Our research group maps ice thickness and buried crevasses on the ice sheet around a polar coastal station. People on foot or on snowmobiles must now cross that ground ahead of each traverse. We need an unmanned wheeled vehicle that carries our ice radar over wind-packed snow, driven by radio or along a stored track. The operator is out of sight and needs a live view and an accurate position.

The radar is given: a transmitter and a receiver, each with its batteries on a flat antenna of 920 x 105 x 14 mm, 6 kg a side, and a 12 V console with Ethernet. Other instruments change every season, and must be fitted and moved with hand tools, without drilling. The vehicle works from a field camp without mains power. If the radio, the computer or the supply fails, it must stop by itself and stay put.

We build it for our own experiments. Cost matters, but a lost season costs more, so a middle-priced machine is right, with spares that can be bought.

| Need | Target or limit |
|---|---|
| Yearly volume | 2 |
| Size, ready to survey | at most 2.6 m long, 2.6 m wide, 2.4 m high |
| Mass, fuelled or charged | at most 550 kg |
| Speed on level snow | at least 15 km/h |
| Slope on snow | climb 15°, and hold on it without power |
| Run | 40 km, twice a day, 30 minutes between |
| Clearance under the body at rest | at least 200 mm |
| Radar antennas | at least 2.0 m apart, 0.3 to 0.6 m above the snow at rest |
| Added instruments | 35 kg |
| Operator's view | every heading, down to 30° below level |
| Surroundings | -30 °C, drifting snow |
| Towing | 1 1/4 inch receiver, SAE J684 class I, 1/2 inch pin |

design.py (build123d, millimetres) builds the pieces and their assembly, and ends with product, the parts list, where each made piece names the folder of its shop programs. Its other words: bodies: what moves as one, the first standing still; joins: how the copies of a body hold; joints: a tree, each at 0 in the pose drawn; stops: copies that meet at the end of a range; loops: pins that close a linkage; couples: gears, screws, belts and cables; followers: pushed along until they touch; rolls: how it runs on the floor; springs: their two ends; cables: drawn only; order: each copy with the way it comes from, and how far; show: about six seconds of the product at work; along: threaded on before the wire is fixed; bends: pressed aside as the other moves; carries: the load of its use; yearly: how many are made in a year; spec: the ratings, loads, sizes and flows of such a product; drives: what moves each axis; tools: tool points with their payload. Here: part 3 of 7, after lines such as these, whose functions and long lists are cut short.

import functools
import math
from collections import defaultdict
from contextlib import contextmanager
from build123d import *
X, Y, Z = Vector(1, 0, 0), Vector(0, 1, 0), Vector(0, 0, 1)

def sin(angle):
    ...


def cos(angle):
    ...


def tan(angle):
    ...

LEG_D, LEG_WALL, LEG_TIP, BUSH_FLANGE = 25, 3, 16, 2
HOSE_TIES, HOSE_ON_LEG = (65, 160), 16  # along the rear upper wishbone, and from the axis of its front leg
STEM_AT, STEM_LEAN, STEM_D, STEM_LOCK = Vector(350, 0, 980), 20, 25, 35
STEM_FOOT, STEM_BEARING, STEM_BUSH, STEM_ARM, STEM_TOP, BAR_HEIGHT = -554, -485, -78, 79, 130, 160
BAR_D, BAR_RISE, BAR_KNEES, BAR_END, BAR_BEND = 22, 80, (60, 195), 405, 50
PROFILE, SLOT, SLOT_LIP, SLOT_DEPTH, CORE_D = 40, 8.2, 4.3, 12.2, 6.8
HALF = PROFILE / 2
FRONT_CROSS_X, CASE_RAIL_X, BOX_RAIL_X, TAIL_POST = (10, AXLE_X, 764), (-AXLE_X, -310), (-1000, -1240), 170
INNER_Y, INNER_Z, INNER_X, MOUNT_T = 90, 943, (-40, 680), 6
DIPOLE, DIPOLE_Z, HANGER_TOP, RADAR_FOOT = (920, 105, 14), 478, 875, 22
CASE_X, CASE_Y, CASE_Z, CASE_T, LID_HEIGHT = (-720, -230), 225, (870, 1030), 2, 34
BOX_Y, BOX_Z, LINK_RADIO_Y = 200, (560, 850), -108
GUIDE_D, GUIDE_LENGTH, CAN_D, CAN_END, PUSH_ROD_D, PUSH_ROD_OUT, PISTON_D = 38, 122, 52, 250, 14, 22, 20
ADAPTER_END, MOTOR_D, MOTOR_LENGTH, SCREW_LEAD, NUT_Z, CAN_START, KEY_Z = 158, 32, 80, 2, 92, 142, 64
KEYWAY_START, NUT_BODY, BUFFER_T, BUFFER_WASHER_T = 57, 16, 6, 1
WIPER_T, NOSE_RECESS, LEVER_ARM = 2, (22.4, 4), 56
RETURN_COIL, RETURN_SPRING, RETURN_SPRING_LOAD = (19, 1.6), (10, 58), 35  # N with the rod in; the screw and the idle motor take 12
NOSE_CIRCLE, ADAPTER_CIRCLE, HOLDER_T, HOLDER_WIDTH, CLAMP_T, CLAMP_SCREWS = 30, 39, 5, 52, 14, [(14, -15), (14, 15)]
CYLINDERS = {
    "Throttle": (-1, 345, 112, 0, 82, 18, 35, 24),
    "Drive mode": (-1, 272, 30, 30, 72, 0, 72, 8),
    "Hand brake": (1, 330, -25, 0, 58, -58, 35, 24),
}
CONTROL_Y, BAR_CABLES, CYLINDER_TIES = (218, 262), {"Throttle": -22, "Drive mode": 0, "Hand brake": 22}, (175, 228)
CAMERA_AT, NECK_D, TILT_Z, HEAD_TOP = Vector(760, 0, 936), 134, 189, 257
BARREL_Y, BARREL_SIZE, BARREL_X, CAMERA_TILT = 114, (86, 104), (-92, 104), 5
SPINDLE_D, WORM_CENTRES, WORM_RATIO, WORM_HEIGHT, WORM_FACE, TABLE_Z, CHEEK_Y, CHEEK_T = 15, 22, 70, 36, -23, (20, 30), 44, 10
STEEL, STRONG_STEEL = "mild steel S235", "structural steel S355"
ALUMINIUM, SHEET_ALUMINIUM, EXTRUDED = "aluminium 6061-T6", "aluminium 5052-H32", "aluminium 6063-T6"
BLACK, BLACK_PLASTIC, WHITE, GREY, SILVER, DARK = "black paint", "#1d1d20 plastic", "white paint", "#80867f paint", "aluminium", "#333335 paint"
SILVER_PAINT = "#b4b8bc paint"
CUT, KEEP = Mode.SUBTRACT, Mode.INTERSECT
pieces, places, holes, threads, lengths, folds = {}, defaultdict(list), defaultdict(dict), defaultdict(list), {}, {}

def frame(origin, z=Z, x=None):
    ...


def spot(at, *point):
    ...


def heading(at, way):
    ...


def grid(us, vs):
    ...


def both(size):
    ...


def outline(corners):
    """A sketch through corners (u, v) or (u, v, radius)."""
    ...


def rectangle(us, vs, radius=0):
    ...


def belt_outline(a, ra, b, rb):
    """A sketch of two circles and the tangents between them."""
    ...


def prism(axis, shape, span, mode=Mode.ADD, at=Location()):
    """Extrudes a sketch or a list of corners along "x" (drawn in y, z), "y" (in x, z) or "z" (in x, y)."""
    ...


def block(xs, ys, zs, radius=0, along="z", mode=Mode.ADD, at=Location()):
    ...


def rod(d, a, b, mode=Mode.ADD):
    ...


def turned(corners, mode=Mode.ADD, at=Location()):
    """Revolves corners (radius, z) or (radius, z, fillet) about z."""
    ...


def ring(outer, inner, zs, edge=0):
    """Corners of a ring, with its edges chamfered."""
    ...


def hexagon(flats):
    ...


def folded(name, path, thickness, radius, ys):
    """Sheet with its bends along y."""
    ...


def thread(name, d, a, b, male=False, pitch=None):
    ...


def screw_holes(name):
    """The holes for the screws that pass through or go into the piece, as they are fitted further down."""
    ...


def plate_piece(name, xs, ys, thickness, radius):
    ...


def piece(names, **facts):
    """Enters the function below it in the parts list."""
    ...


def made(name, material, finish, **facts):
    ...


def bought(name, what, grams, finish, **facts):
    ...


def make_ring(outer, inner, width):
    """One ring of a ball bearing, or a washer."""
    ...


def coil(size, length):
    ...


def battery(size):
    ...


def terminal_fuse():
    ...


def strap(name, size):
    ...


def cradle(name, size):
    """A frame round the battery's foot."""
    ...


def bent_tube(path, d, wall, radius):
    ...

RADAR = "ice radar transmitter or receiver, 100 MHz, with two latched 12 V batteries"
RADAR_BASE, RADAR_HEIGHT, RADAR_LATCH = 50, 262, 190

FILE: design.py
@bought("Radar unit", RADAR, 1900, BLACK_PLASTIC)
def make_radar_unit():
    with BuildPart() as part:
        block(both(64), both(50), (0, RADAR_BASE), 8)
        block(both(58), both(24), (RADAR_BASE, RADAR_HEIGHT), 5)
        for x, s in grid(both(36), (1, -1)):
            block((x - 26, x + 26), (s * 20, s * 59), (RADAR_LATCH - 14, RADAR_LATCH + 14), 3, "y")
        for x in both(25):
            rod(14, (x, 0, RADAR_HEIGHT), (x, 0, RADAR_HEIGHT + 14))  # fibre sockets
        screw_holes("Radar unit")
    return part.part


@bought("Radar battery", RADAR, 1300, "#d3bb22 plastic")
def make_radar_battery():
    with BuildPart() as part:
        block(both(58), (24, 55), (RADAR_BASE, RADAR_HEIGHT - 4), 7)
        for x in both(36):
            block((x - 26.2, x + 26.2), (20, 60), (RADAR_LATCH - 14.2, RADAR_LATCH + 14.2), mode=CUT)
        for x in (-30, 0, 30):
            block((x - 2, x + 2), (53, 56), (RADAR_BASE, RADAR_HEIGHT), mode=CUT)
    return part.part


@made("Radar foot", "acetal (POM)", BLACK_PLASTIC)
def make_radar_foot():
    with BuildPart() as part:
        turned([(4.5, 0), (34, 0), (34, RADAR_FOOT - 8), (28, RADAR_FOOT), (4.5, RADAR_FOOT)])
    return part.part


CONSOLE_STAND = 78


@bought("Radar console", "radar control and logging console 12 V with Ethernet", 2400, "#d3bb22 plastic")
def make_radar_console():
    with BuildPart() as part:
        block(both(38), both(100), (0, 116), 12)
        block((-39, -35), both(70), (20, 100), 5, "x", CUT)  # screen
        screw_holes("Radar console")
    return part.part


@made("Console stand", STEEL, BLACK)
def make_console_stand():
    with BuildPart() as part:
        folded("Console stand", [(-128, 0), (-100, 0), (-100, CONSOLE_STAND - 2), (100, CONSOLE_STAND - 2), (100, 0), (128, 0)], 2, 2, both(42))
        screw_holes("Console stand")
    return part.part


@bought("Link radio", "outdoor Ethernet link radio 12 V, with a second port that feeds a camera", 1300, "#8b8f99 paint")
def make_link_radio():
    with BuildPart() as part:
        prism("y", [(-85, 0), (105, 0), (105, 26, 6), (-85, 46, 6)], both(70))
        block(both(14), both(94), (0, 4), 5)
        screw_holes("Link radio")
    return part.part


# ---------------------------------------------------------------- handlebar and its three electric cylinders

BAR_PATH = [Vector(0, s * y, z) for s in (-1, 1) for y, z in [(BAR_END, BAR_RISE), (BAR_KNEES[1], BAR_RISE), (BAR_KNEES[0], 0)][::-s]]
SADDLE, SADDLE_SCREWS = (64, 68, 20), grid(both(21), both(22))


@made("Handlebar", STRONG_STEEL, BLACK)
def make_handlebar():
    return bent_tube(BAR_PATH, BAR_D, 2, BAR_BEND)


def saddle(name):
    """Half of the handlebar's clamp, with the bar along y on z = 0; the halves stand 1 mm apart."""
    with BuildPart() as part:
        block(both(SADDLE[0] / 2), both(SADDLE[1] / 2), (0.5, SADDLE[2]))
        rod(BAR_D, (0, -SADDLE[1], 0), (0, SADDLE[1], 0), CUT)
        screw_holes(name)
    return part.part


@made("Bar saddle", ALUMINIUM, "black anodised")
def make_bar_saddle():
    return saddle("Bar saddle")


@made("Bar cap", ALUMINIUM, "black anodised")
def make_bar_cap():
    return saddle("Bar cap")


@bought("Instrument pod", "quad instrument pod with ignition switch and speedometer", 1100, "#6f7174 plastic")
def make_instrument_pod():
    rows = [(52, 70, 96, 0), (95, 118, 150, 0), (135, 112, 146, -2), (168, 70, 110, -8)]  # height, length, width, shift
    with BuildPart() as part:
        loft([Pos(shift, 0, z) * outline(rectangle(both(a / 2), both(b / 2), a / 4)) for z, a, b, shift in rows], ruled=True)
        block((-SADDLE[0] / 2 - 5, -SADDLE[0] / 2), both(18), (3, 60))
        screw_holes("Instrument pod")
    return part.part


@bought("Grip", "handlebar grip for 22 mm bars, cut short", 25, "black rubber", material="rubber")
def make_grip():
    with BuildPart() as part:
        turned([(BAR_D / 2, -38), (15, -38), (15, -2), (17, 0), (17, 6, 3), (0, 6), (0, 0), (BAR_D / 2, 0)])
    return part.part


CLAMP_OUTLINE = rectangle((-30, 22), both(22), 6)


@made("Bar clamp", ALUMINIUM, SILVER)
def make_bar_clamp():
    with BuildPart() as part:
        prism("z", CLAMP_OUTLINE, (0, CLAMP_T))
        rod(BAR_D, (0, 0, 0), (0, 0, CLAMP_T), CUT)
        block((-31, 0), both(2), (0, CLAMP_T), mode=CUT)
        screw_holes("Bar clamp")
    return part.part


def nose_place(name):
    """The cylinder's nose, seen from its holder: the bar runs inward along z."""
    inward, reach, offset, setback = CYLINDERS[name][3:7]
    return frame((reach, offset, setback), (cos(inward), 0, sin(inward)), Y)


def holder(name):
    inward, reach, offset, setback = CYLINDERS[name][3:7]
    corner, w = reach + (setback + HOLDER_T) * tan(inward), HOLDER_WIDTH / 2
    knee = corner - 20
    with BuildPart() as part:
        folded(f"{name} holder", [(-w, -HOLDER_T), (corner, -HOLDER_T), (reach - 23 * sin(inward), setback + 23 * cos(inward))], HOLDER_T, 8, (min(offset, 0) - w, max(offset, 0) + w))
        if offset:
            k = math.copysign(1, offset)
            prism("z", [(-w, -k * w, 10), (w, -k * w, 10), (knee, offset - k * w), (corner + 1, offset - k * w), (corner + 1, offset + k * w), (min(knee, w), offset + k * w, 10), (-w, k * w, 10)], both(100), KEEP)
        rod(BAR_D + 1, (0, 0, -HOLDER_T), (0, 0, 0), CUT)
        rod(PUSH_ROD_D + 1, spot(nose_place(name), 0, 0, -HOLDER_T), spot(nose_place(name), 0, 0, 0), CUT)
        screw_holes(f"{name} holder")
    return part.part


@made("Throttle holder", STRONG_STEEL, SILVER_PAINT)
def make_throttle_holder():
    return holder("Throttle")


@made("Drive mode holder", STRONG_STEEL, SILVER_PAINT)
def make_drive_mode_holder():
    return holder("Drive mode")


@made("Hand brake holder", STRONG_STEEL, SILVER_PAINT)
def make_hand_brake_holder():
    return holder("Hand brake")


def holder_place(name):
    s, y, lean = CYLINDERS[name][:3]
    bar = STEM_AT + Vector(-sin(STEM_LEAN), 0, cos(STEM_LEAN)) * (BAR_HEIGHT + BAR_RISE)
    return frame(bar + Y * s * y, -Y * s, (-sin(lean), 0, cos(lean)))


def lever_pivot(name):
    reach, offset, setback = CYLINDERS[name][4:7]
    return Vector(reach - PUSH_ROD_OUT - 4, offset, setback + LEVER_ARM)


def control_housing(name):
    """Clamped on the bar, with a slot for the lever."""
    pivot, y = lever_pivot(name), CYLINDERS[name][1]
    span = (y - CONTROL_Y[1], y - CONTROL_Y[0])
    prism("z", belt_outline((0, 0), 24, (pivot.X, pivot.Y), 21), span)
    block((pivot.X - 22, pivot.X + 30), (pivot.Y - 10.2, pivot.Y + 10.2), (span[0], pivot.Z + 10), mode=CUT)
    rod(6.1, pivot - Y * 15.1, pivot + Y * 15.1, CUT)


def lever(name):
    pivot, setback = lever_pivot(name), CYLINDERS[name][6]
    with BuildPart() as part:
        prism("y", belt_outline((pivot.X, pivot.Z), 3.8, (pivot.X, setback - 14), 3.8), (pivot.Y - 10, pivot.Y + 10))
        rod(16, pivot - Y * 10, pivot + Y * 10)
        rod(6, pivot - Y * 15, pivot + Y * 15)
    return part.part


THUMB_UNIT = "quad thumb throttle with return spring, position sensor and all-wheel-drive button, clamping on 22 mm bars"
HAND_BRAKE_UNIT = "hand brake master cylinder with lever, return spring and reservoir, clamping on 22 mm bars"
BUTTON_AT = holder_place("Throttle").inverse() * holder_place("Drive mode") * nose_place("Drive mode") * Pos(0, 0, -PUSH_ROD_OUT - 0.2)


@bought("Throttle control", THUMB_UNIT, 260, BLACK_PLASTIC)
def make_throttle_control():
    with BuildPart() as part:
        control_housing("Throttle")
        rod(26, spot(BUTTON_AT, 0, 0, -50), spot(BUTTON_AT, 0, 0, -12))
        rod(18.1, spot(BUTTON_AT, 0, 0, -24 - CYLINDERS["Drive mode"][7] - 0.1), BUTTON_AT.position, CUT)
        rod(BAR_D, (0, 0, 0), (0, 0, 200), CUT)
    return part.part


@bought("Throttle lever", THUMB_UNIT, 25, BLACK_PLASTIC)
def make_throttle_lever():
    return lever("Throttle")


@bought("Drive mode button", THUMB_UNIT, 7, "#b3261e plastic")
def make_drive_mode_button():
    with BuildPart() as part:
        turned(ring(18, 0, (-24, 0), 1))
    return part.part


@bought("Hand brake control", HAND_BRAKE_UNIT, 480, BLACK)
def make_hand_brake_control():
    pivot = lever_pivot("Hand brake")
    with BuildPart() as part:
        control_housing("Hand brake")
        block((pivot.X - 78, pivot.X + 8), (pivot.Y - 46, pivot.Y + 10), (pivot.Z + 14, pivot.Z + 58), 8)  # reservoir
        rod(BAR_D, (0, 0, 0), (0, 0, 200), CUT)
    return part.part


@bought("Hand brake lever", HAND_BRAKE_UNIT, 45, BLACK)
def make_hand_brake_lever():
    return lever("Hand brake")


BALL_SCREW, CYLINDER_MOTOR, BEARING_Z = "ball screw 8 x 2 with threaded nut", "brushless servo motor 24 V 60 W, 0.11 N m, with Hall sensors and encoder", GUIDE_LENGTH - 7


@made("Cylinder guide", ALUMINIUM, SILVER)
def make_cylinder_guide():
    r, R, bore, recess, deep, seat = GUIDE_D / 2, CAN_D / 2, PISTON_D / 2, NOSE_RECESS[0] / 2, NOSE_RECESS[1], BEARING_Z - BUFFER_WASHER_T
    with BuildPart() as part:
        turned([(recess, 0), (r - 0.5, 0), (r, 0.5), (r, 84), (R, 94), (R, GUIDE_LENGTH), (11.3, GUIDE_LENGTH), (11, GUIDE_LENGTH - 0.3), (11, seat), (bore, seat), (bore, deep), (recess, deep)])
        screw_holes("Cylinder guide")
    return part.part


@made("Nose bush", "phosphor bronze", "bronze")
def make_nose_bush():
    r, R, flange, end = PUSH_ROD_D / 2, PISTON_D / 2 + 0.02, NOSE_RECESS[0] / 2 - 0.2, RETURN_SPRING[0]
    with BuildPart() as part:
        turned([(r, WIPER_T), (flange, WIPER_T), (flange, NOSE_RECESS[1]), (R, NOSE_RECESS[1]), (R, end - 0.4), (R - 0.4, end), (r + 0.3, end), (r, end - 0.3)])
    return part.part


@bought("Rod wiper", "felt wiper ring 14 x 22 x 2", 0.2, "grey felt", material="felt")
def make_rod_wiper():
    return make_ring(22, PUSH_ROD_D, WIPER_T)


@made("Return spring", "spring steel", "zinc steel")
def make_return_spring():
    return coil(RETURN_COIL, RETURN_SPRING[1] - RETURN_SPRING[0])


def push_rod(name, stroke):
    """The keyway in its piston ends the outward stroke. It is open toward the spring, so that the buffer ends the inward one."""
    r, R, shoulder = PUSH_ROD_D / 2 - 0.03, PISTON_D / 2 - 0.025, RETURN_SPRING[1]
    with BuildPart() as part:
        turned([(0, -PUSH_ROD_OUT), (r, -PUSH_ROD_OUT, 5), (r, shoulder), (R, shoulder), (R, NUT_Z - 0.5), (R - 0.5, NUT_Z), (0, NUT_Z)])
        prism("x", belt_outline((0, KEYWAY_START), 2.1, (0, KEY_Z + stroke), 2.1), (-R - 1, 2.5 - R), CUT)
        screw_holes(name)
    return part.part


@made("Push rod", "stainless steel 303", "stainless steel")
def make_push_rod():
    return push_rod("Push rod", CYLINDERS["Throttle"][7])


@made("Short push rod", "stainless steel 303", "stainless steel")
def make_short_push_rod():
    return push_rod("Short push rod", CYLINDERS["Drive mode"][7])


@bought("Ball nut", BALL_SCREW, 30, "steel")
def make_ball_nut():
    with BuildPart() as part:
        turned([(4.05, NUT_Z - 10), (6, NUT_Z - 10), (6, NUT_Z), (9, NUT_Z), (9, NUT_Z + NUT_BODY), (4.05, NUT_Z + NUT_BODY)])
        thread("Ball nut", 12, (0, 0, NUT_Z), (0, 0, NUT_Z - 10), True)
    return part.part


@bought("Ball screw", BALL_SCREW, 36, "steel")
def make_ball_screw():
    with BuildPart() as part:
        turned([(0, NUT_Z - 36), (4, NUT_Z - 36), (4, BEARING_Z - 3), (5.5, BEARING_Z - 3), (5.5, BEARING_Z), (4, BEARING_Z), (4, GUIDE_LENGTH + 6), (3, GUIDE_LENGTH + 6), (3, GUIDE_LENGTH + 18), (0, GUIDE_LENGTH + 18)])
        thread("Ball screw", 8, (0, 0, GUIDE_LENGTH), (0, 0, GUIDE_LENGTH + 6), True, 1)
    return part.part


@bought("Rod buffer", "cellular polyurethane ring buffer 20 x 12 x 6, 1.5 J", 0.8, "#d8c79a foam", material="foam")
def make_rod_buffer():
    return make_ring(PISTON_D, 12, BUFFER_T)


@made("Buffer washer", "stainless steel 304", "stainless steel")
def make_buffer_washer():
    """It lies under the bearing's outer ring, and keeps the buffer off the shield."""
    return make_ring(21.7, 13.5, BUFFER_WASHER_T)


@piece("Screw bearing outer ring", bought="BEARING 608")
def make_screw_bearing_outer_ring():
    return make_ring(22, 12.5, 7)


@piece("Screw bearing inner ring", bought="BEARING 608")
def make_screw_bearing_inner_ring():
    return make_ring(12.4, 8, 7)


@piece("Screw nut", bought="ISO4035 M8x1")
def make_screw_nut():
    with BuildPart() as nut:
        prism("z", hexagon(13), (0, 4))
        rod(8, (0, 0, 0), (0, 0, 4), CUT)
    return nut.part


@bought("Coupling", "beam coupling 6 to 6 mm for set screws", 9, SILVER)
def make_coupling():
    with BuildPart() as part:
        turned(ring(16, 6, (0, 20)))
        screw_holes("Coupling")
    return part.part


@made("Cylinder adapter", ALUMINIUM, SILVER)
def make_cylinder_adapter():
    R, step = CAN_D / 2, CAN_D / 2 - 2.53
    with BuildPart() as part:
        turned([(9.5, GUIDE_LENGTH), (R - 0.5, GUIDE_LENGTH), (R, GUIDE_LENGTH + 0.5), (R, CAN_START), (step, CAN_START), (step, ADAPTER_END - 0.5), (step - 0.5, ADAPTER_END), (10, ADAPTER_END), (9.5, ADAPTER_END - 0.5)])
        screw_holes("Cylinder adapter")
    return part.part


@bought("Cylinder motor", CYLINDER_MOTOR, 300, BLACK)
def make_cylinder_motor():
    with BuildPart() as part:
        turned([(3.05, -2), (9.47, -2), (9.47, 0), (23, 0), (23, 4), (MOTOR_D / 2, 4), (MOTOR_D / 2, MOTOR_LENGTH, 2), (0, MOTOR_LENGTH), (0, 60.1), (7.1, 60.1), (7.1, 9.9), (3.05, 9.9)])
        screw_holes("Cylinder motor")
    return part.part


@bought("Cylinder rotor", CYLINDER_MOTOR, 55, "steel")
def make_cylinder_rotor():
    with BuildPart() as part:
        turned([(0, -16), (3, -16), (3, 10), (7, 10), (7, 60), (0, 60)])
    return part.part


@made("Cylinder can", ALUMINIUM, SILVER)
def make_cylinder_can():
    R, r = CAN_D / 2, CAN_D / 2 - 2.5
    with BuildPart() as part:
        turned([(r + 0.5, CAN_START), (R, CAN_START), (R, CAN_END - 3), (R - 3, CAN_END), (0, CAN_END), (0, CAN_END - 8), (r, CAN_END - 8), (r, CAN_START + 0.5)])
        screw_holes("Cylinder can")
    return part.part


def cable_tie(room):
    with BuildPart() as part:
        extrude(offset(room, 1.2), 4.8)
        block((room.bounding_box().max.X, room.bounding_box().max.X + 5), both(3), (0, 4.8))
        extrude(room, 4.8, mode=CUT)
    return part.part


@bought("Cylinder tie", "cable tie 250 x 4.8", 1.5, BLACK_PLASTIC, material="PA6", flexible=True)
def make_cylinder_tie():
    return cable_tie(belt_outline((0, 0), CAN_D / 2, (CAN_D / 2 + 4, 0), 3.5))


@bought("Hose tie", "cable tie 160 x 4.8", 1, BLACK_PLASTIC, material="PA6", flexible=True)
def make_hose_tie():
    return cable_tie(belt_outline((0, 0), LEG_D / 2, (HOSE_ON_LEG, 0), 3.3))


@bought("Mast tie", "cable tie 300 x 4.8", 1.5, BLACK_PLASTIC, material="PA6", flexible=True)
def make_mast_tie():
    return cable_tie(outline([(-HALF, -HALF, 1), (HALF, -HALF, 1), (HALF + 9, -4, 3), (HALF + 9, 4, 3), (HALF, HALF, 1), (-HALF, HALF, 1)]))


# ---------------------------------------------------------------- camera head

WORM_SET, STEPPER = "worm reducer set 70:1, module 0.5, steel worm shaft with 8 mm journals and a 5 mm D-bore, and bronze wheel", "stepper motor NEMA 11 x 31, 0.67 A, 0.07 N m, with 20 mm D-shaft"
STEPPER_LENGTH, STEPPER_PILOT, WORM_D = 31, 22, 9
BASE_TOP, CHEEK_OUT, HUB_OUT = 16, CHEEK_Y + CHEEK_T, BARREL_Y - BARREL_SIZE[0] / 2
PAN_SEAT, TILT_SEAT, WORM_SEAT, JOURNAL_D = 31.98, 23.99, 15.99, SPINDLE_D + 0.01  # N7 and k6 for bearings 6002, 6802 and 688
PAN_BEARINGS, SPINDLE_TOP, CONTROLLER_Z, SHELL_SCREW_Z, BARREL_SCREWS = (22, 43), 80, 114, TILT_Z - 30, both(22)
TABLE_BOSS, WORM_HALF, WORM_BEARING, WORM_BLOCK, WORM_BLOCK_SCREWS = 19, 21, (16, 8, 5), (24, 14), [(-6, 24), (8, 23)]
TILT_HUB_D, TILT_SEAL, SHELL_SIDE = 30, (37, 4), NECK_D / 2 - 0.6
CHEEK_OUTLINE = [(-28, TABLE_Z[1] - TILT_Z), (28, TABLE_Z[1] - TILT_Z), (28, 24, 18), (-28, 24, 18)]


@made("Camera plate", ALUMINIUM, SILVER)
def make_camera_plate():
    with BuildPart() as plate:
        block((-76, 106), both(INNER_Y + HALF + 5), (-MOUNT_T, 0), 8)
        rod(16, (0, 0, -MOUNT_T), (0, 0, 0), CUT)
        screw_holes("Camera plate")
    return plate.part


def grommet(hole_d, bore, depth, rim):
    """Pushed into a hole below z = 0."""
    r = hole_d / 2 * 1.03
    with BuildPart() as part:
        turned([(bore / 2, -depth), (r, -depth), (r, 0), (hole_d / 2 + rim, 0), (hole_d / 2 + rim, rim), (bore / 2, rim)])
    return part.part


@bought("Plate grommet", "push-in grommet for a 16 mm hole", 2, "black rubber", material="rubber")
def make_plate_grommet():
    return grommet(16, 8, MOUNT_T, 2)


@bought("Shaft grommet", "push-in grommet for a 7 mm hole", 0.2, "black rubber", material="rubber")
def make_shaft_grommet():
    return grommet(7, 5.6, 3.4, 1)


@bought("Pan seal", "axial lip seal 116 x 126 x 5, silicone", 9, "black rubber", material="rubber")
def make_pan_seal():
    return make_ring(126, 116, 5)  # the turntable presses it by 1 mm


@bought("Tilt seal", "radial lip seal 30 x 37 x 4, silicone, without spring", 2, "black rubber", material="rubber")
def make_tilt_seal():
    """Its lip runs on the tilt hub, at the outer end."""
    r, R, width = TILT_HUB_D / 2, TILT_SEAL[0] / 2 + 0.15, TILT_SEAL[1]
    with BuildPart() as part:
        turned([(r + 0.6, 0), (R, 0), (R, width), (R - 1, width), (R - 1, 1.5), (r + 1.4, 1.5), (r + 0.6, width - 0.4), (r - 0.3, width - 0.4), (r - 0.3, width - 1)])
    return part.part


@made("Camera base", ALUMINIUM, "black anodised")
def make_camera_base():
    with BuildPart() as part:
        turned([(13.5, 0), (72, 0), (73, 1), (73, BASE_TOP - 2), (71, BASE_TOP), (10, BASE_TOP), (10, 3.5), (10.5, 3), (13.5, 3)])
        screw_holes("Camera base")
    return part.part


@made("Pan spindle", "stainless steel 303", "stainless steel")
def make_pan_spindle():
    r = JOURNAL_D / 2
    with BuildPart() as part:
        turned([(4, 0), (13, 0), (13, 3), (10.03, 3), (10.03, BASE_TOP), (9.5, BASE_TOP + 1), (9.5, PAN_BEARINGS[0]), (r, PAN_BEARINGS[0]), (r, SPINDLE_TOP - 0.5), (r - 0.5, SPINDLE_TOP), (4, SPINDLE_TOP)])
    return part.part


@made("Turntable", ALUMINIUM, SILVER)
def make_turntable():
    R, (low, high), top, seat = NECK_D / 2 - 3.2, TABLE_Z, PAN_BEARINGS[1] + 9, PAN_SEAT / 2
    with BuildPart() as part:
        turned([(16.5, low), (R - 0.5, low), (R, low + 0.5), (R, high - 0.5), (R - 0.5, high), (TABLE_BOSS, high), (TABLE_BOSS, top), (16.5, top), (seat, top - 0.5), (seat, PAN_BEARINGS[1]), (14, PAN_BEARINGS[1]),
                (14, PAN_BEARINGS[0] + 9), (seat, PAN_BEARINGS[0] + 9), (seat, low + 0.5)])
        screw_holes("Turntable")
    return part.part


@piece("Pan bearing outer ring", bought="BEARING 6002")
def make_pan_bearing_outer_ring():
    return make_ring(32, 20.5, 9)


@piece("Pan bearing inner ring", bought="BEARING 6002")
def make_pan_bearing_inner_ring():
    return make_ring(20.4, SPINDLE_D, 9)


@piece("Tilt bearing outer ring", bought="BEARING 6802")
def make_tilt_bearing_outer_ring():
    return make_ring(24, 18, 5)


@piece("Tilt bearing inner ring", bought="BEARING 6802")
def make_tilt_bearing_inner_ring():
    return make_ring(17.9, SPINDLE_D, 5)


@made("Camera cheek", ALUMINIUM, SILVER)
def make_camera_cheek():
    """The origin is on the tilt axis, on the inner face; y is up."""
    with BuildPart() as part:
        prism("z", CHEEK_OUTLINE, (0, CHEEK_T))
        rod(21, (0, 0, 0), (0, 0, CHEEK_T), CUT)
        rod(TILT_SEAT, (0, 0, CHEEK_T - 5), (0, 0, CHEEK_T), CUT)
        screw_holes("Camera cheek")
    return part.part


@made("Tilt shaft", "stainless steel 303", "stainless steel")
def make_tilt_shaft():
    with BuildPart() as part:
        turned(ring(JOURNAL_D, 8, both(HUB_OUT), 0.5))
        screw_holes("Tilt shaft")
    return part.part


@made("Tilt hub", ALUMINIUM, WHITE)
def make_tilt_hub():
    r = SPINDLE_D / 2 + 0.02
    with BuildPart() as part:
        turned([(r, CHEEK_OUT), (8.8, CHEEK_OUT), (8.8, CHEEK_OUT + 1), (TILT_HUB_D / 2, CHEEK_OUT + 1), (TILT_HUB_D / 2, HUB_OUT - 4), (29, HUB_OUT - 4), (29, HUB_OUT), (r, HUB_OUT)])
        screw_holes("Tilt hub")
    return part.part


def worm_block_outline():
    with BuildSketch() as sketch:
        add(outline(rectangle((WORM_FACE, WORM_BLOCK[0]), (WORM_CENTRES - WORM_BLOCK[1], WORM_CENTRES + WORM_BLOCK[1]))))
        Circle(TABLE_BOSS + 0.5, mode=CUT)
    return sketch.sketch


@made("Worm block", ALUMINIUM, SILVER)
def make_worm_block():
    """The origin is on the worm wheel's axis, in the plane of the foot. The worm's two bearings lie between the bore's floor and the motor's pilot."""
    along = lambda x: (x, WORM_CENTRES, WORM_HEIGHT)
    with BuildPart() as part:
        extrude(worm_block_outline(), WORM_HEIGHT + WORM_BLOCK[1])
        for d, end in ((12, WORM_BLOCK[0]), (WORM_SEAT, WORM_HALF), (STEPPER_PILOT, -WORM_HALF)):
            rod(d, along(WORM_FACE), along(end), CUT)
        screw_holes("Worm block")
    return part.part


@piece("Worm bearing outer ring", bought="BEARING 688")
def make_worm_bearing_outer_ring():
    return make_ring(WORM_BEARING[0], 10.7, WORM_BEARING[2])


@piece("Worm bearing inner ring", bought="BEARING 688")
def make_worm_bearing_inner_ring():
    return make_ring(10.6, *WORM_BEARING[1:])


STEPPER_SCREWS, STEPPER_GRIP = grid(both(11.5), both(11.5)), 26


@bought("Stepper", STEPPER, 86, BLACK)
def make_stepper():
    with BuildPart() as part:
        block(both(14), both(14), (-STEPPER_LENGTH, 0), 3)
        rod(STEPPER_PILOT - 0.04, (0, 0, 0), (0, 0, 2))
        turned([(0, -22.1), (7.1, -22.1), (7.1, -3.9), (2.55, -3.9), (2.55, 1), (6.5, 1), (6.5, 2), (0, 2)], CUT)
        for u, v in STEPPER_SCREWS:
            block((u - 3, u + 3), (v - 3, v + 3), (-STEPPER_LENGTH, -STEPPER_GRIP), mode=CUT)
        screw_holes("Stepper")
    return part.part


@bought("Stepper rotor", STEPPER, 22, "steel")
def make_stepper_rotor():
    with BuildPart() as part:
        turned([(0, -22), (7, -22), (7, -4), (2.5, -4), (2.5, 20), (0, 20)])
        block((2, 3), both(3), (2, 20), mode=CUT)
    return part.part


@bought("Worm", WORM_SET, 16, "steel")
def make_worm():
    """The motor's shaft slides in its bore, so that no thrust reaches the motor."""
    half = [(WORM_D / 2, 12), (5, 12), (5, WORM_HALF - WORM_BEARING[2]), (4.003, WORM_HALF - WORM_BEARING[2]), (4.003, WORM_HALF), (0, WORM_HALF)]
    with BuildPart() as bore:
        rod(5.04, (0, 0, -WORM_HALF), (0, 0, 0))
        block((2.02, 3), both(3), (-WORM_HALF, 0), mode=CUT)
    with BuildPart() as part:
        turned([(r, -z) for r, z in half[::-1]] + half)
        add(bore.part, mode=CUT)
    return part.part


@bought("Worm wheel", WORM_SET, 75, "bronze")
def make_worm_wheel():
    r, bore = WORM_CENTRES - WORM_D / 2 - 0.2, SPINDLE_D / 2 + 0.01
    with BuildPart() as part:
        turned([(bore, -14), (10, -14), (10, -13), (12, -13), (12, -5), (r, -5), (r, 5), (bore, 5)])
        screw_holes("Worm wheel")
    return part.part


SLIP_RING = "capsule slip ring, 12 ways, 2 A, for Ethernet and power"


@bought("Slip ring stem", SLIP_RING, 4, BLACK_PLASTIC)
def make_slip_ring_stem():
    with BuildPart() as part:
        turned([(0, -8), (3.95, -8), (3.95, 0), (6, 0), (6, 2), (3, 2), (3, 18), (0, 18)])
    return part.part


@bought("Slip ring", SLIP_RING, 8, BLACK_PLASTIC)
def make_slip_ring():
    with BuildPart() as part:
        turned([(3.05, 2.1), (8, 2.1), (8, 22), (0, 22), (0, 18.1), (3.05, 18.1)])
        prism("x", [(6, 19), (CHEEK_Y - 3, 19), (CHEEK_Y - 3, 2), (CHEEK_Y, 2), (CHEEK_Y, 22), (6, 22)], both(4))  # torque arm
        screw_holes("Slip ring")
    return part.part


@bought("Head controller", "two-axis stepper controller with home sensors, heater and Ethernet switch", 60, "#1f6b3a plastic")
def make_head_controller():
    with BuildPart() as part:
        block(both(24), both(32), (0, 3), 3)
        block(both(20), both(20), (3, 14), 1)
        screw_holes("Head controller")
    return part.part


def head_form(inset):
    with BuildPart() as form:
        rod(NECK_D - 2 * inset, (0, 0, BASE_TOP + 1.5 - inset), (0, 0, TILT_Z - 20))
        r, w = HEAD_TOP - TILT_Z + 2 - inset, SHELL_SIDE - inset
        turned([(0, -w), (r, -w, 22 - inset), (r, w, 22 - inset), (0, w)], at=frame((0, 0, TILT_Z - 2), Y))
    return form.part


@made("Head shell", "PA12", WHITE)
def make_head_shell():
    with BuildPart() as part:
        add(head_form(0))
        add(head_form(3), mode=CUT)
        for y in both(CHEEK_Y + CHEEK_T / 2):
            rod(13, (28, y, SHELL_SCREW_Z), (60, y, SHELL_SCREW_Z))
            rod(8.5, (34, y, SHELL_SCREW_Z), (80, y, SHELL_SCREW_Z), CUT)
        rod(NECK_D - 3, *((0, 0, TABLE_Z[1] + WORM_HEIGHT + dz) for dz in both(15)), CUT)  # room for the pan motor's corner
        for s in (1, -1):  # seats of the tilt seals
            rod(TILT_SEAL[0] + 6, (0, s * (SHELL_SIDE - TILT_SEAL[1] - 2), TILT_Z), (0, s * (SHELL_SIDE - 1), TILT_Z))
            rod(TILT_SEAL[0], (0, s * (SHELL_SIDE - TILT_SEAL[1]), TILT_Z), (0, s * NECK_D, TILT_Z), CUT)
        rod(TILT_HUB_D + 1, (0, -NECK_D, TILT_Z), (0, NECK_D, TILT_Z), CUT)
        split(bisect_by=Plane.YZ.offset(0.2), keep=Keep.TOP)
        screw_holes("Head shell")
    return part.part


def barrel_section(inset):
    return rectangle(both(BARREL_SIZE[0] / 2 - inset), both(BARREL_SIZE[1] / 2 - inset), 26 - inset)


def barrel(name, s):
    """Along x about its own middle, with a sun visor in front; the hub lies toward -s."""
    (rear, front), w, h = BARREL_X, BARREL_SIZE[0] / 2, BARREL_SIZE[1] / 2
    with BuildPart() as part:
        prism("x", barrel_section(0), (rear, front + 16))
        fillet(part.edges().group_by(Axis.X)[0], 10)
        prism("y", [(front - 8, -h - 1), (front + 17, -h - 1), (front + 17, h - 4)], both(w + 1), CUT)
        prism("x", barrel_section(4), (rear + 6, front + 17), CUT)
        for x in BARREL_SCREWS:
            rod(10, (x, -w + 1, 0), (x, w - 1, 0))
        block((30, front - 18), both(18), (-h + 1, -28))
        rod(10, (0, 0, 0), (0, -s * (w + 1), 0), CUT)
        screw_holes(name)
    return part.part


@made("Left barrel", "PA12", WHITE)
def make_left_barrel():
    return barrel("Left barrel", 1)


@made("Right barrel", "PA12", WHITE)
def make_right_barrel():
    return barrel("Right barrel", -1)


@made("Bezel", "PA12", WHITE)
def make_bezel():
    with BuildPart() as part:
        prism("z", barrel_section(4.3), (0, 10))
        rod(58, (0, 0, 0), (0, 0, 10), CUT)
        rod(66.6, (0, 0, 7), (0, 0, 10), CUT)
    return part.part


def window():
    with BuildPart() as part:
        rod(66, (0, 0, 0), (0, 0, 3))
    return part.part


@bought("Window", "coated window glass 66 x 3", 26, "#20262c glass", material="glass")
def make_window():
    return window()


@bought("Thermal window", "germanium window 66 x 3 for 8 to 14 um, with hard carbon coat", 55, "#2b2a30 glass", material="germanium")
def make_thermal_window():
    return window()


@made("Window rim", "PA12", DARK)
def make_window_rim():
    with BuildPart() as part:
        turned([(30, 0), (37, 0), (37, 3), (35.5, 4.5), (32, 4.5), (30, 2)])
    return part.part


def imager(name):
    with BuildPart() as part:
        block((30, 70), both(24), both(28), 3, "x")
        rod(44, (70, 0, 0), (84, 0, 0))
        screw_holes(name)
    return part.part


@bought("Zoom camera", "network zoom camera block 12 V", 190, BLACK_PLASTIC)
def make_zoom_camera():
    return imager("Zoom camera")


@bought("Thermal camera", "network thermal camera core 12 V", 170, BLACK_PLASTIC)
def make_thermal_camera():
    return imager("Thermal camera")


# ---------------------------------------------------------------- control case and battery box

CASE_MIDDLE, CASE_HALF, CASE_HEIGHT = sum(CASE_X) / 2, (CASE_X[1] - CASE_X[0]) / 2, CASE_Z[1] - CASE_Z[0]
BOX_MIDDLE, BOX_HALF, BOX_HEIGHT = sum(BOX_RAIL_X) / 2, (BOX_RAIL_X[0] - BOX_RAIL_X[1]) / 2 - HALF, BOX_Z[1] - BOX_Z[0]
TRAY_Z, TRAY_T, FOAM_T, LID_WALL, LID_SKIRT, SOCKET_LEVEL = CASE_Z[0] + CASE_T + MOUNT_T, 4, 10, 2.4, 22, 975
CASE_SEATS = grid(CASE_RAIL_X, both(188))
SOCKET_Y = {1: [-180 + 40 * k for k in range(10)], -1: [-30, 2, 34, 72, 18, 118]}  # in the front and the rear wall
SOCKET_DROP = {(-1, 4): 34}  # the quad's harness plugs in below the row
SOCKET_KINDS = {1: ["Coaxial", *["Signal"] * 8, "Coaxial"], -1: ["Coaxial", "Signal", "Signal", "Power", "Signal", "Power"]}
LID_CEILING = LID_SKIRT + LID_HEIGHT - 14 - LID_WALL
LID_LAP, LID_LEDGE, LID_PAINT, TAB_T, TAB_REACH, WASHER_T = 11, LID_SKIRT + 4, 0.06, 4, 44, 0.8
STOP_BUTTON_Y, MAIN_SWITCH_Z, DECK_BATTERY = 188, 920, (181, 154, 167)


def trough(name, half, height, length):
    """Floor and two walls, bent along y."""
    with BuildPart() as part:
        folded(name, [(-half, height), (-half, 0), (half, 0), (half, height)], CASE_T, 3, both(length))
        screw_holes(name)
    return part.part


def end_wall(name, half, height):
    with BuildPart() as plate:
        w = half - CASE_T
        prism("z", [(-w, CASE_T, 3), (w, CASE_T, 3), (w, height), (-w, height)], (-CASE_T, 0))
        screw_holes(name)
    return plate.part


@made("Case trough", SHEET_ALUMINIUM, GREY)
def make_case_trough():
    return trough("Case trough", CASE_Y, CASE_HEIGHT, CASE_HALF)


@made("Case front wall", SHEET_ALUMINIUM, GREY)
def make_case_front_wall():
    return end_wall("Case front wall", CASE_Y, CASE_HEIGHT)


@made("Case rear wall", SHEET_ALUMINIUM, GREY)
def make_case_rear_wall():
    return end_wall("Case rear wall", CASE_Y, CASE_HEIGHT)


def lid_form(inset):
    """The lid from its rim on z = 0: a skirt that hangs clear of the case, a ledge over the seal, and a chamfer up to the flat top."""
    ledge, top = LID_LEDGE + LID_WALL - inset, LID_CEILING + LID_WALL - inset
    section = lambda z, more, radius: Pos(0, 0, z) * outline(rectangle(both(CASE_HALF + more), both(CASE_Y + more), radius))
    foot = -9 - inset * tan(22.5)
    with BuildPart() as form:
        loft([section(z, LID_LAP - inset - z * tan(3), 10 - inset - z * tan(3)) for z in (0, ledge)], ruled=True)
        loft([section(z, foot + ledge - z, 24 - inset * tan(22.5) + ledge - z) for z in (ledge, top)], ruled=True)
        on_ledge = [edge for edge in form.edges().filter_by(Plane.XY) if abs(edge.center().Z - ledge) < 0.01]
        outer = lambda edge: abs(edge.center().X) > CASE_HALF or abs(edge.center().Y) > CASE_Y
        fillet([edge for edge in on_ledge if not outer(edge)], 3 + inset)
        fillet([edge for edge in form.edges().filter_by(Plane.XY) if abs(edge.center().Z - top) < 0.01 or (edge.center().Z > 1 and outer(edge))], 5.5 - inset)
    return form.part


@made("Case lid", "ASA", GREY)
def make_case_lid():
    with BuildPart() as lid:  # vacuum-formed in one piece
        add(lid_form(0))
        add(lid_form(LID_WALL), mode=CUT)
        screw_holes("Case lid")
    return lid.part


@bought("Lid seal", "self-adhesive EPDM foam tape 8 x 6, 1.9 m", 18, "black foam", material="foam")
def make_lid_seal():
    with BuildPart() as tape:  # under the lid's ledge; the screws draw the case's rim 2 mm into it
        block(both(CASE_HALF + 3), both(CASE_Y + 3), (LID_LEDGE - 6, LID_LEDGE), 5)
        block(both(CASE_HALF - 5), both(CASE_Y - 5), (LID_LEDGE - 6, LID_LEDGE), mode=CUT)
    return tape.part


@piece("Sealing washer", bought="NYLON M4")
def make_sealing_washer():
    return make_ring(9, 4.3, WASHER_T)


@made("Lid tab", SHEET_ALUMINIUM, SILVER)
def make_lid_tab():
    wall = CASE_Y - CASE_T
    with BuildPart() as part:
        folded("Lid tab", [(wall, -16), (wall, 6), (wall - 32, LID_CEILING), (wall - TAB_REACH - 10, LID_CEILING)], TAB_T, TAB_T, both(20))
        screw_holes("Lid tab")
    return part.part


@made("Wall lining", "foam", "black foam")
def make_wall_lining():
    return plate_piece("Wall lining", both(CASE_HALF - 8), (0, CASE_HEIGHT - 62), FOAM_T, 3)


@made("Lid lining", "foam", "black foam")
def make_lid_lining():
    return plate_piece("Lid lining", both(CASE_HALF - 30), both(CASE_Y - 60), FOAM_T, 10)


@made("Tray", SHEET_ALUMINIUM, SILVER)
def make_tray():
    return plate_piece("Tray", both(CASE_HALF - 22), both(CASE_Y - 16), TRAY_T, 10)


@made("Box trough", SHEET_ALUMINIUM, "#9aa19d paint")
def make_box_trough():
    return trough("Box trough", BOX_Y, BOX_HEIGHT, BOX_HALF)


@made("Box wall", SHEET_ALUMINIUM, "#9aa19d paint")
def make_box_wall():
    return end_wall("Box wall", BOX_Y, BOX_HEIGHT)


@made("Box lid", SHEET_ALUMINIUM, "#9aa19d paint")
def make_box_lid():
    with BuildPart() as plate:
        block(both(BOX_HALF + PROFILE - 4), both(BOX_Y + 4), (0, CASE_T), 8)
        screw_holes("Box lid")
    return plate.part


@bought("Deck battery", "sealed lead-acid battery pack 24 V 22 Ah, two 12 V blocks", 13000, BLACK_PLASTIC)
def make_deck_battery():
    return battery(DECK_BATTERY)


@bought("Deck battery fuse", "battery terminal clamp with 60 A cube fuse and insulating cap", 45, "#a02018 plastic")
def make_deck_battery_fuse():
    return terminal_fuse()


@made("Deck battery cradle", SHEET_ALUMINIUM, SILVER)
def make_deck_battery_cradle():
    return cradle("Deck battery cradle", DECK_BATTERY)


@made("Deck battery strap", STEEL, BLACK)
def make_deck_battery_strap():
    return strap("Deck battery strap", DECK_BATTERY)

@piece("Gland nut", bought="ISO4035 M16x1.5")
def make_gland_nut():
    with BuildPart() as nut:
        prism("z", hexagon(24), (0, 8))
        rod(16, (0, 0, 0), (0, 0, 8), CUT)
    return nut.part


CONNECTORS = {"Signal": "keyed circular connector M16, IP67, up to 14 ways, 20 A power pins", "Power": "keyed circular connector M32, IP67, 2 ways, 60 A, with size 8 contacts for 10 mm2",
              "Coaxial": "type N coaxial connector, IP67, 50 ohm"}
SOCKET_INSIDE, SHELL_D, PLUG_END = 13, {"Signal": 16, "Power": 32, "Coaxial": 16}, {"Signal": 46, "Power": 60, "Coaxial": 46}
for kind, what in CONNECTORS.items():
    bought(f"{kind} socket", f"bulkhead socket of a {what}", 70 if kind == "Power" else 28, "nickel")
    bought(f"{kind} plug", f"cable plug with cord grip of a {what}", 110 if kind == "Power" else 42, "nickel" if kind == "Coaxial" else BLACK_PLASTIC)


@bought("Power socket nut", "lock nut M32 x 1.5", 14, "nickel", material="brass")
def make_power_socket_nut():
    with BuildPart() as nut:
        prism("z", hexagon(36), (0, 5))
        rod(SHELL_D["Power"], (0, 0, 0), (0, 0, 5), CUT)
        thread("Power socket nut", SHELL_D["Power"], (0, 0, 0), (0, 0, 5), pitch=1.5)
    return nut.part


@functools.cache
def make_socket(name):
    d = SHELL_D[name.split()[0]]
    r = d / 2
    with BuildPart() as part:
        turned([(0, -SOCKET_INSIDE), (r, -SOCKET_INSIDE), (r, 0), (r + 3.5, 0), (r + 3.5, 3), (r, 3), (r, 14), (r - 2, 14), (r - 2, 4), (0, 4)])
        block((r - 3, r - 1.5), both(1), (4, 14))  # key
        thread(name, d, (0, 0, 0), (0, 0, -SOCKET_INSIDE), True, 1.5)
        thread(name, d, (0, 0, 4), (0, 0, 14), True, 1)
    return part.part


@functools.cache
def make_plug(name):
    kind = name.split()[0]
    r, end = SHELL_D[kind] / 2, PLUG_END[kind]
    with BuildPart() as part:
        turned([(0, 5), (r - 2.1, 5), (r - 2.1, 14), (r, 14), (r, 5), (r + 3, 5), (r + 3, 20), (r + 1.5, 22), (r + 1.5, end - 8), (r, end), (0, end)])
        block((r - 3.1, r - 2), both(1.1), (5, 14), mode=CUT)
        thread(name, SHELL_D[kind], (0, 0, 5), (0, 0, 14), pitch=1)
    return part.part


@bought("Main switch", "battery master switch, 2 poles, 100 A, IP67, for a 22 mm hole, with red key", 140, "#c0281e plastic")
def make_main_switch():
    with BuildPart() as part:
        turned([(0, -32), (17, -32, 3), (17, -CASE_T), (11, -CASE_T), (11, 10), (6, 10), (6, 16), (0, 16)])
        block(both(2), both(10), (14, 30), 1.5)
        thread("Main switch", 22, (0, 0, -CASE_T), (0, 0, 10), True, 1)
    return part.part


@bought("Stop button", "emergency stop button 22 mm, latching, 2 NC, IP67", 60, "#c0281e plastic")
def make_stop_button():
    with BuildPart() as part:
        turned([(0, -40), (10, -40), (10, -14), (11, -14), (11, 0), (15, 0), (15, 8), (10, 8), (10, 18), (20, 18), (20, 30, 8), (0, 32)])
        thread("Stop button", 22, (0, 0, 0), (0, 0, -14), True, 1)
    return part.part


@bought("Stop button nut", "ring nut M22 x 1", 3, BLACK_PLASTIC)
def make_stop_button_nut():
    thread("Stop button nut", 22, (0, 0, 0), (0, 0, 6), pitch=1)
    return make_ring(29, 22, 6)


# Units on the tray: what it is, grams, finish, size, and the places (x, y) from the tray's middle
UNITS = {
    "Computer": ("fanless computer 12 V 30 W with CAN and four Ethernet ports", 2300, "black anodised", (170, 120, 60), [(-122, 108)]),
    "Satellite receiver": ("two-antenna RTK satellite receiver 12 V 4 W", 600, "#2b4f86 paint", (130, 85, 40), [(-142, -5)]),
    "Inertial unit": ("inertial measuring unit 12 V 2 W", 150, "#c2611c paint", (50, 50, 30), [(-15, -5)]),
    "Radio modem": ("radio modem 430 MHz 12 V 10 W", 300, SILVER, (110, 62, 30), [(-150, -118)]),
    "Charger": ("battery charger 12 V to 24 V 15 A, temperature-compensated, fused", 900, SILVER, (100, 76, 36), [(42, 150)]),
    "Charge relay": ("voltage-sensing relay 12 V 70 A, closes at 13.3 V and opens at 12.8 V", 110, BLACK_PLASTIC, (50, 30, 40), [(-75, 189)]),
    "Bus converter": ("DC converter 24 V to 12 V 15 A, fused", 380, SILVER, (70, 56, 30), [(160, 150)]),
    "Drive fuse block": ("fuse block 24 V 80 A, six ways, with minus bar", 130, BLACK_PLASTIC, (70, 42, 34), [(160, -150)]),
    "Radar converter": ("isolated DC converter 12 V to 12 V 4 A", 180, SILVER, (70, 46, 24), [(35, 72)]),
    "Heater": ("heating plate 12 V 50 W with thermostat and thermal fuse", 130, SILVER, (60, 40, 22), [(-55, -176)]),
    "Contactor": ("contactor 12 V coil, 80 A, with flywheel diode", 140, BLACK_PLASTIC, (40, 36, 48), [(68, 12)]),
    "Fuse block": ("fused distribution block 12 V with relays for ignition, starter and lamps", 150, BLACK_PLASTIC, (76, 42, 34), [(52, -176)]),
    "Servo driver": ("servo driver 24 V, 10 A rated, 20 A peak, CANopen", 210, "#39414a paint", (60, 28, 62), [(160, y) for y in SOCKET_Y[1][2:8]]),
}
BOARD_AT, BOARD_SIZE, BOARD_HOLES, BOARD_LIFT = (22, -100), (120, 84, 1.6), grid(both(55), both(37)), 8
for name, (what, grams, finish, _, _) in UNITS.items():
    bought(name, what, grams, finish)


@functools.cache
def make_unit(name):
    """A housing with a lug at each end, cooling grooves, and a plug socket on top."""
    length, width, height = UNITS[name][3]
    with BuildPart() as part:
        block(both(length / 2), both(width / 2), (0, height), 3)
        block(both(length / 2 + 12), both(9), (0, 3), 4)
        for k in range(-(width // 24), width // 24 + 1):
            block((-length / 2, length / 2 - 24), (10 * k - 2, 10 * k + 2), (height - 4, height), mode=CUT)
        block((length / 2 - 19, length / 2 - 5), both(width / 2 - 5), (height, height + 8), 1)
        screw_holes(name)
    return part.part


@made("Interface board", "FR4", "green")
def make_interface_board():
    with BuildPart() as board:
        block(both(BOARD_SIZE[0] / 2), both(BOARD_SIZE[1] / 2), (0, BOARD_SIZE[2]))
        with Locations(*BOARD_HOLES):
            Hole(1.6, 2 * BOARD_SIZE[2])
    return board.part


@bought("Board spacer", "nylon spacer 6 x 3.2 x 8", 0.2, "white plastic", material="PA6")
def make_board_spacer():
    return make_ring(6, 3.2, BOARD_LIFT)


# ---------------------------------------------------------------- fitting: places, fastenings and order of assembly

bodies, joins, joints, loops, couples, followers, springs, stops, bends, drives = defaultdict(list, frame=[]), [], [], [], [], [], [], [], [], []
order, where, body_of = [], {}, {}
open_steps, open_body = [order], ["frame"]


@contextmanager
def moving(body):
    open_body.append(body)
    yield
    open_body.pop()


@contextmanager
def group(name, way, travel=None, **how):
    """What is fitted inside is built on the bench, and then put on as one."""
    open_steps.append([])
    yield
    steps = open_steps.pop()
    open_steps[-1].append({"group": name, "steps": steps})
    put("@" + name, way=way, travel=travel, **how)


def one(name, at, body=None):
    """One more copy of a piece."""
    places[name].append(at)
    copy = f"{name}-{len(places[name])}"
    where[copy], body_of[copy] = at, body or open_body[-1]
    bodies[body_of[copy]].append(copy)
    return copy


def put(*copies, way=Z, travel=None, **how):
    move = {} if "path" in how or "in_place" in how else {"from": tuple(Vector(way).normalized()), "travel": travel or 60}
    open_steps[-1].append({"put": list(copies), **move, **how})


def fit(name, at=Location(), way=Z, travel=None, body=None, **how):
    put(copy := one(name, at, body), way=way, travel=travel, **how)
    return copy


def join(how, copy, *others):
    joins.extend([copy, other, how] for other in others)


def member(name, stock, a, b, way=Z, x=None, mitres=(0, 0), travel=None):
    """A length of stock from a to b."""
    a, b = Vector(a), Vector(b)
    lengths[name] = (stock, (b - a).length, *mitres)
    return fit(name, frame(a, b - a, x), way, travel)


def hole(copy, at, way, d, depth, **more):
    own = where[copy].inverse()
    at, way = spot(own, at), heading(own, way)
    middle = at + way * (depth / 2)
    holes[copy.rpartition("-")[0]].setdefault((d, *(round(v, 1) for v in middle)), dict(at=at, way=way, d=d, depth=depth, **more))
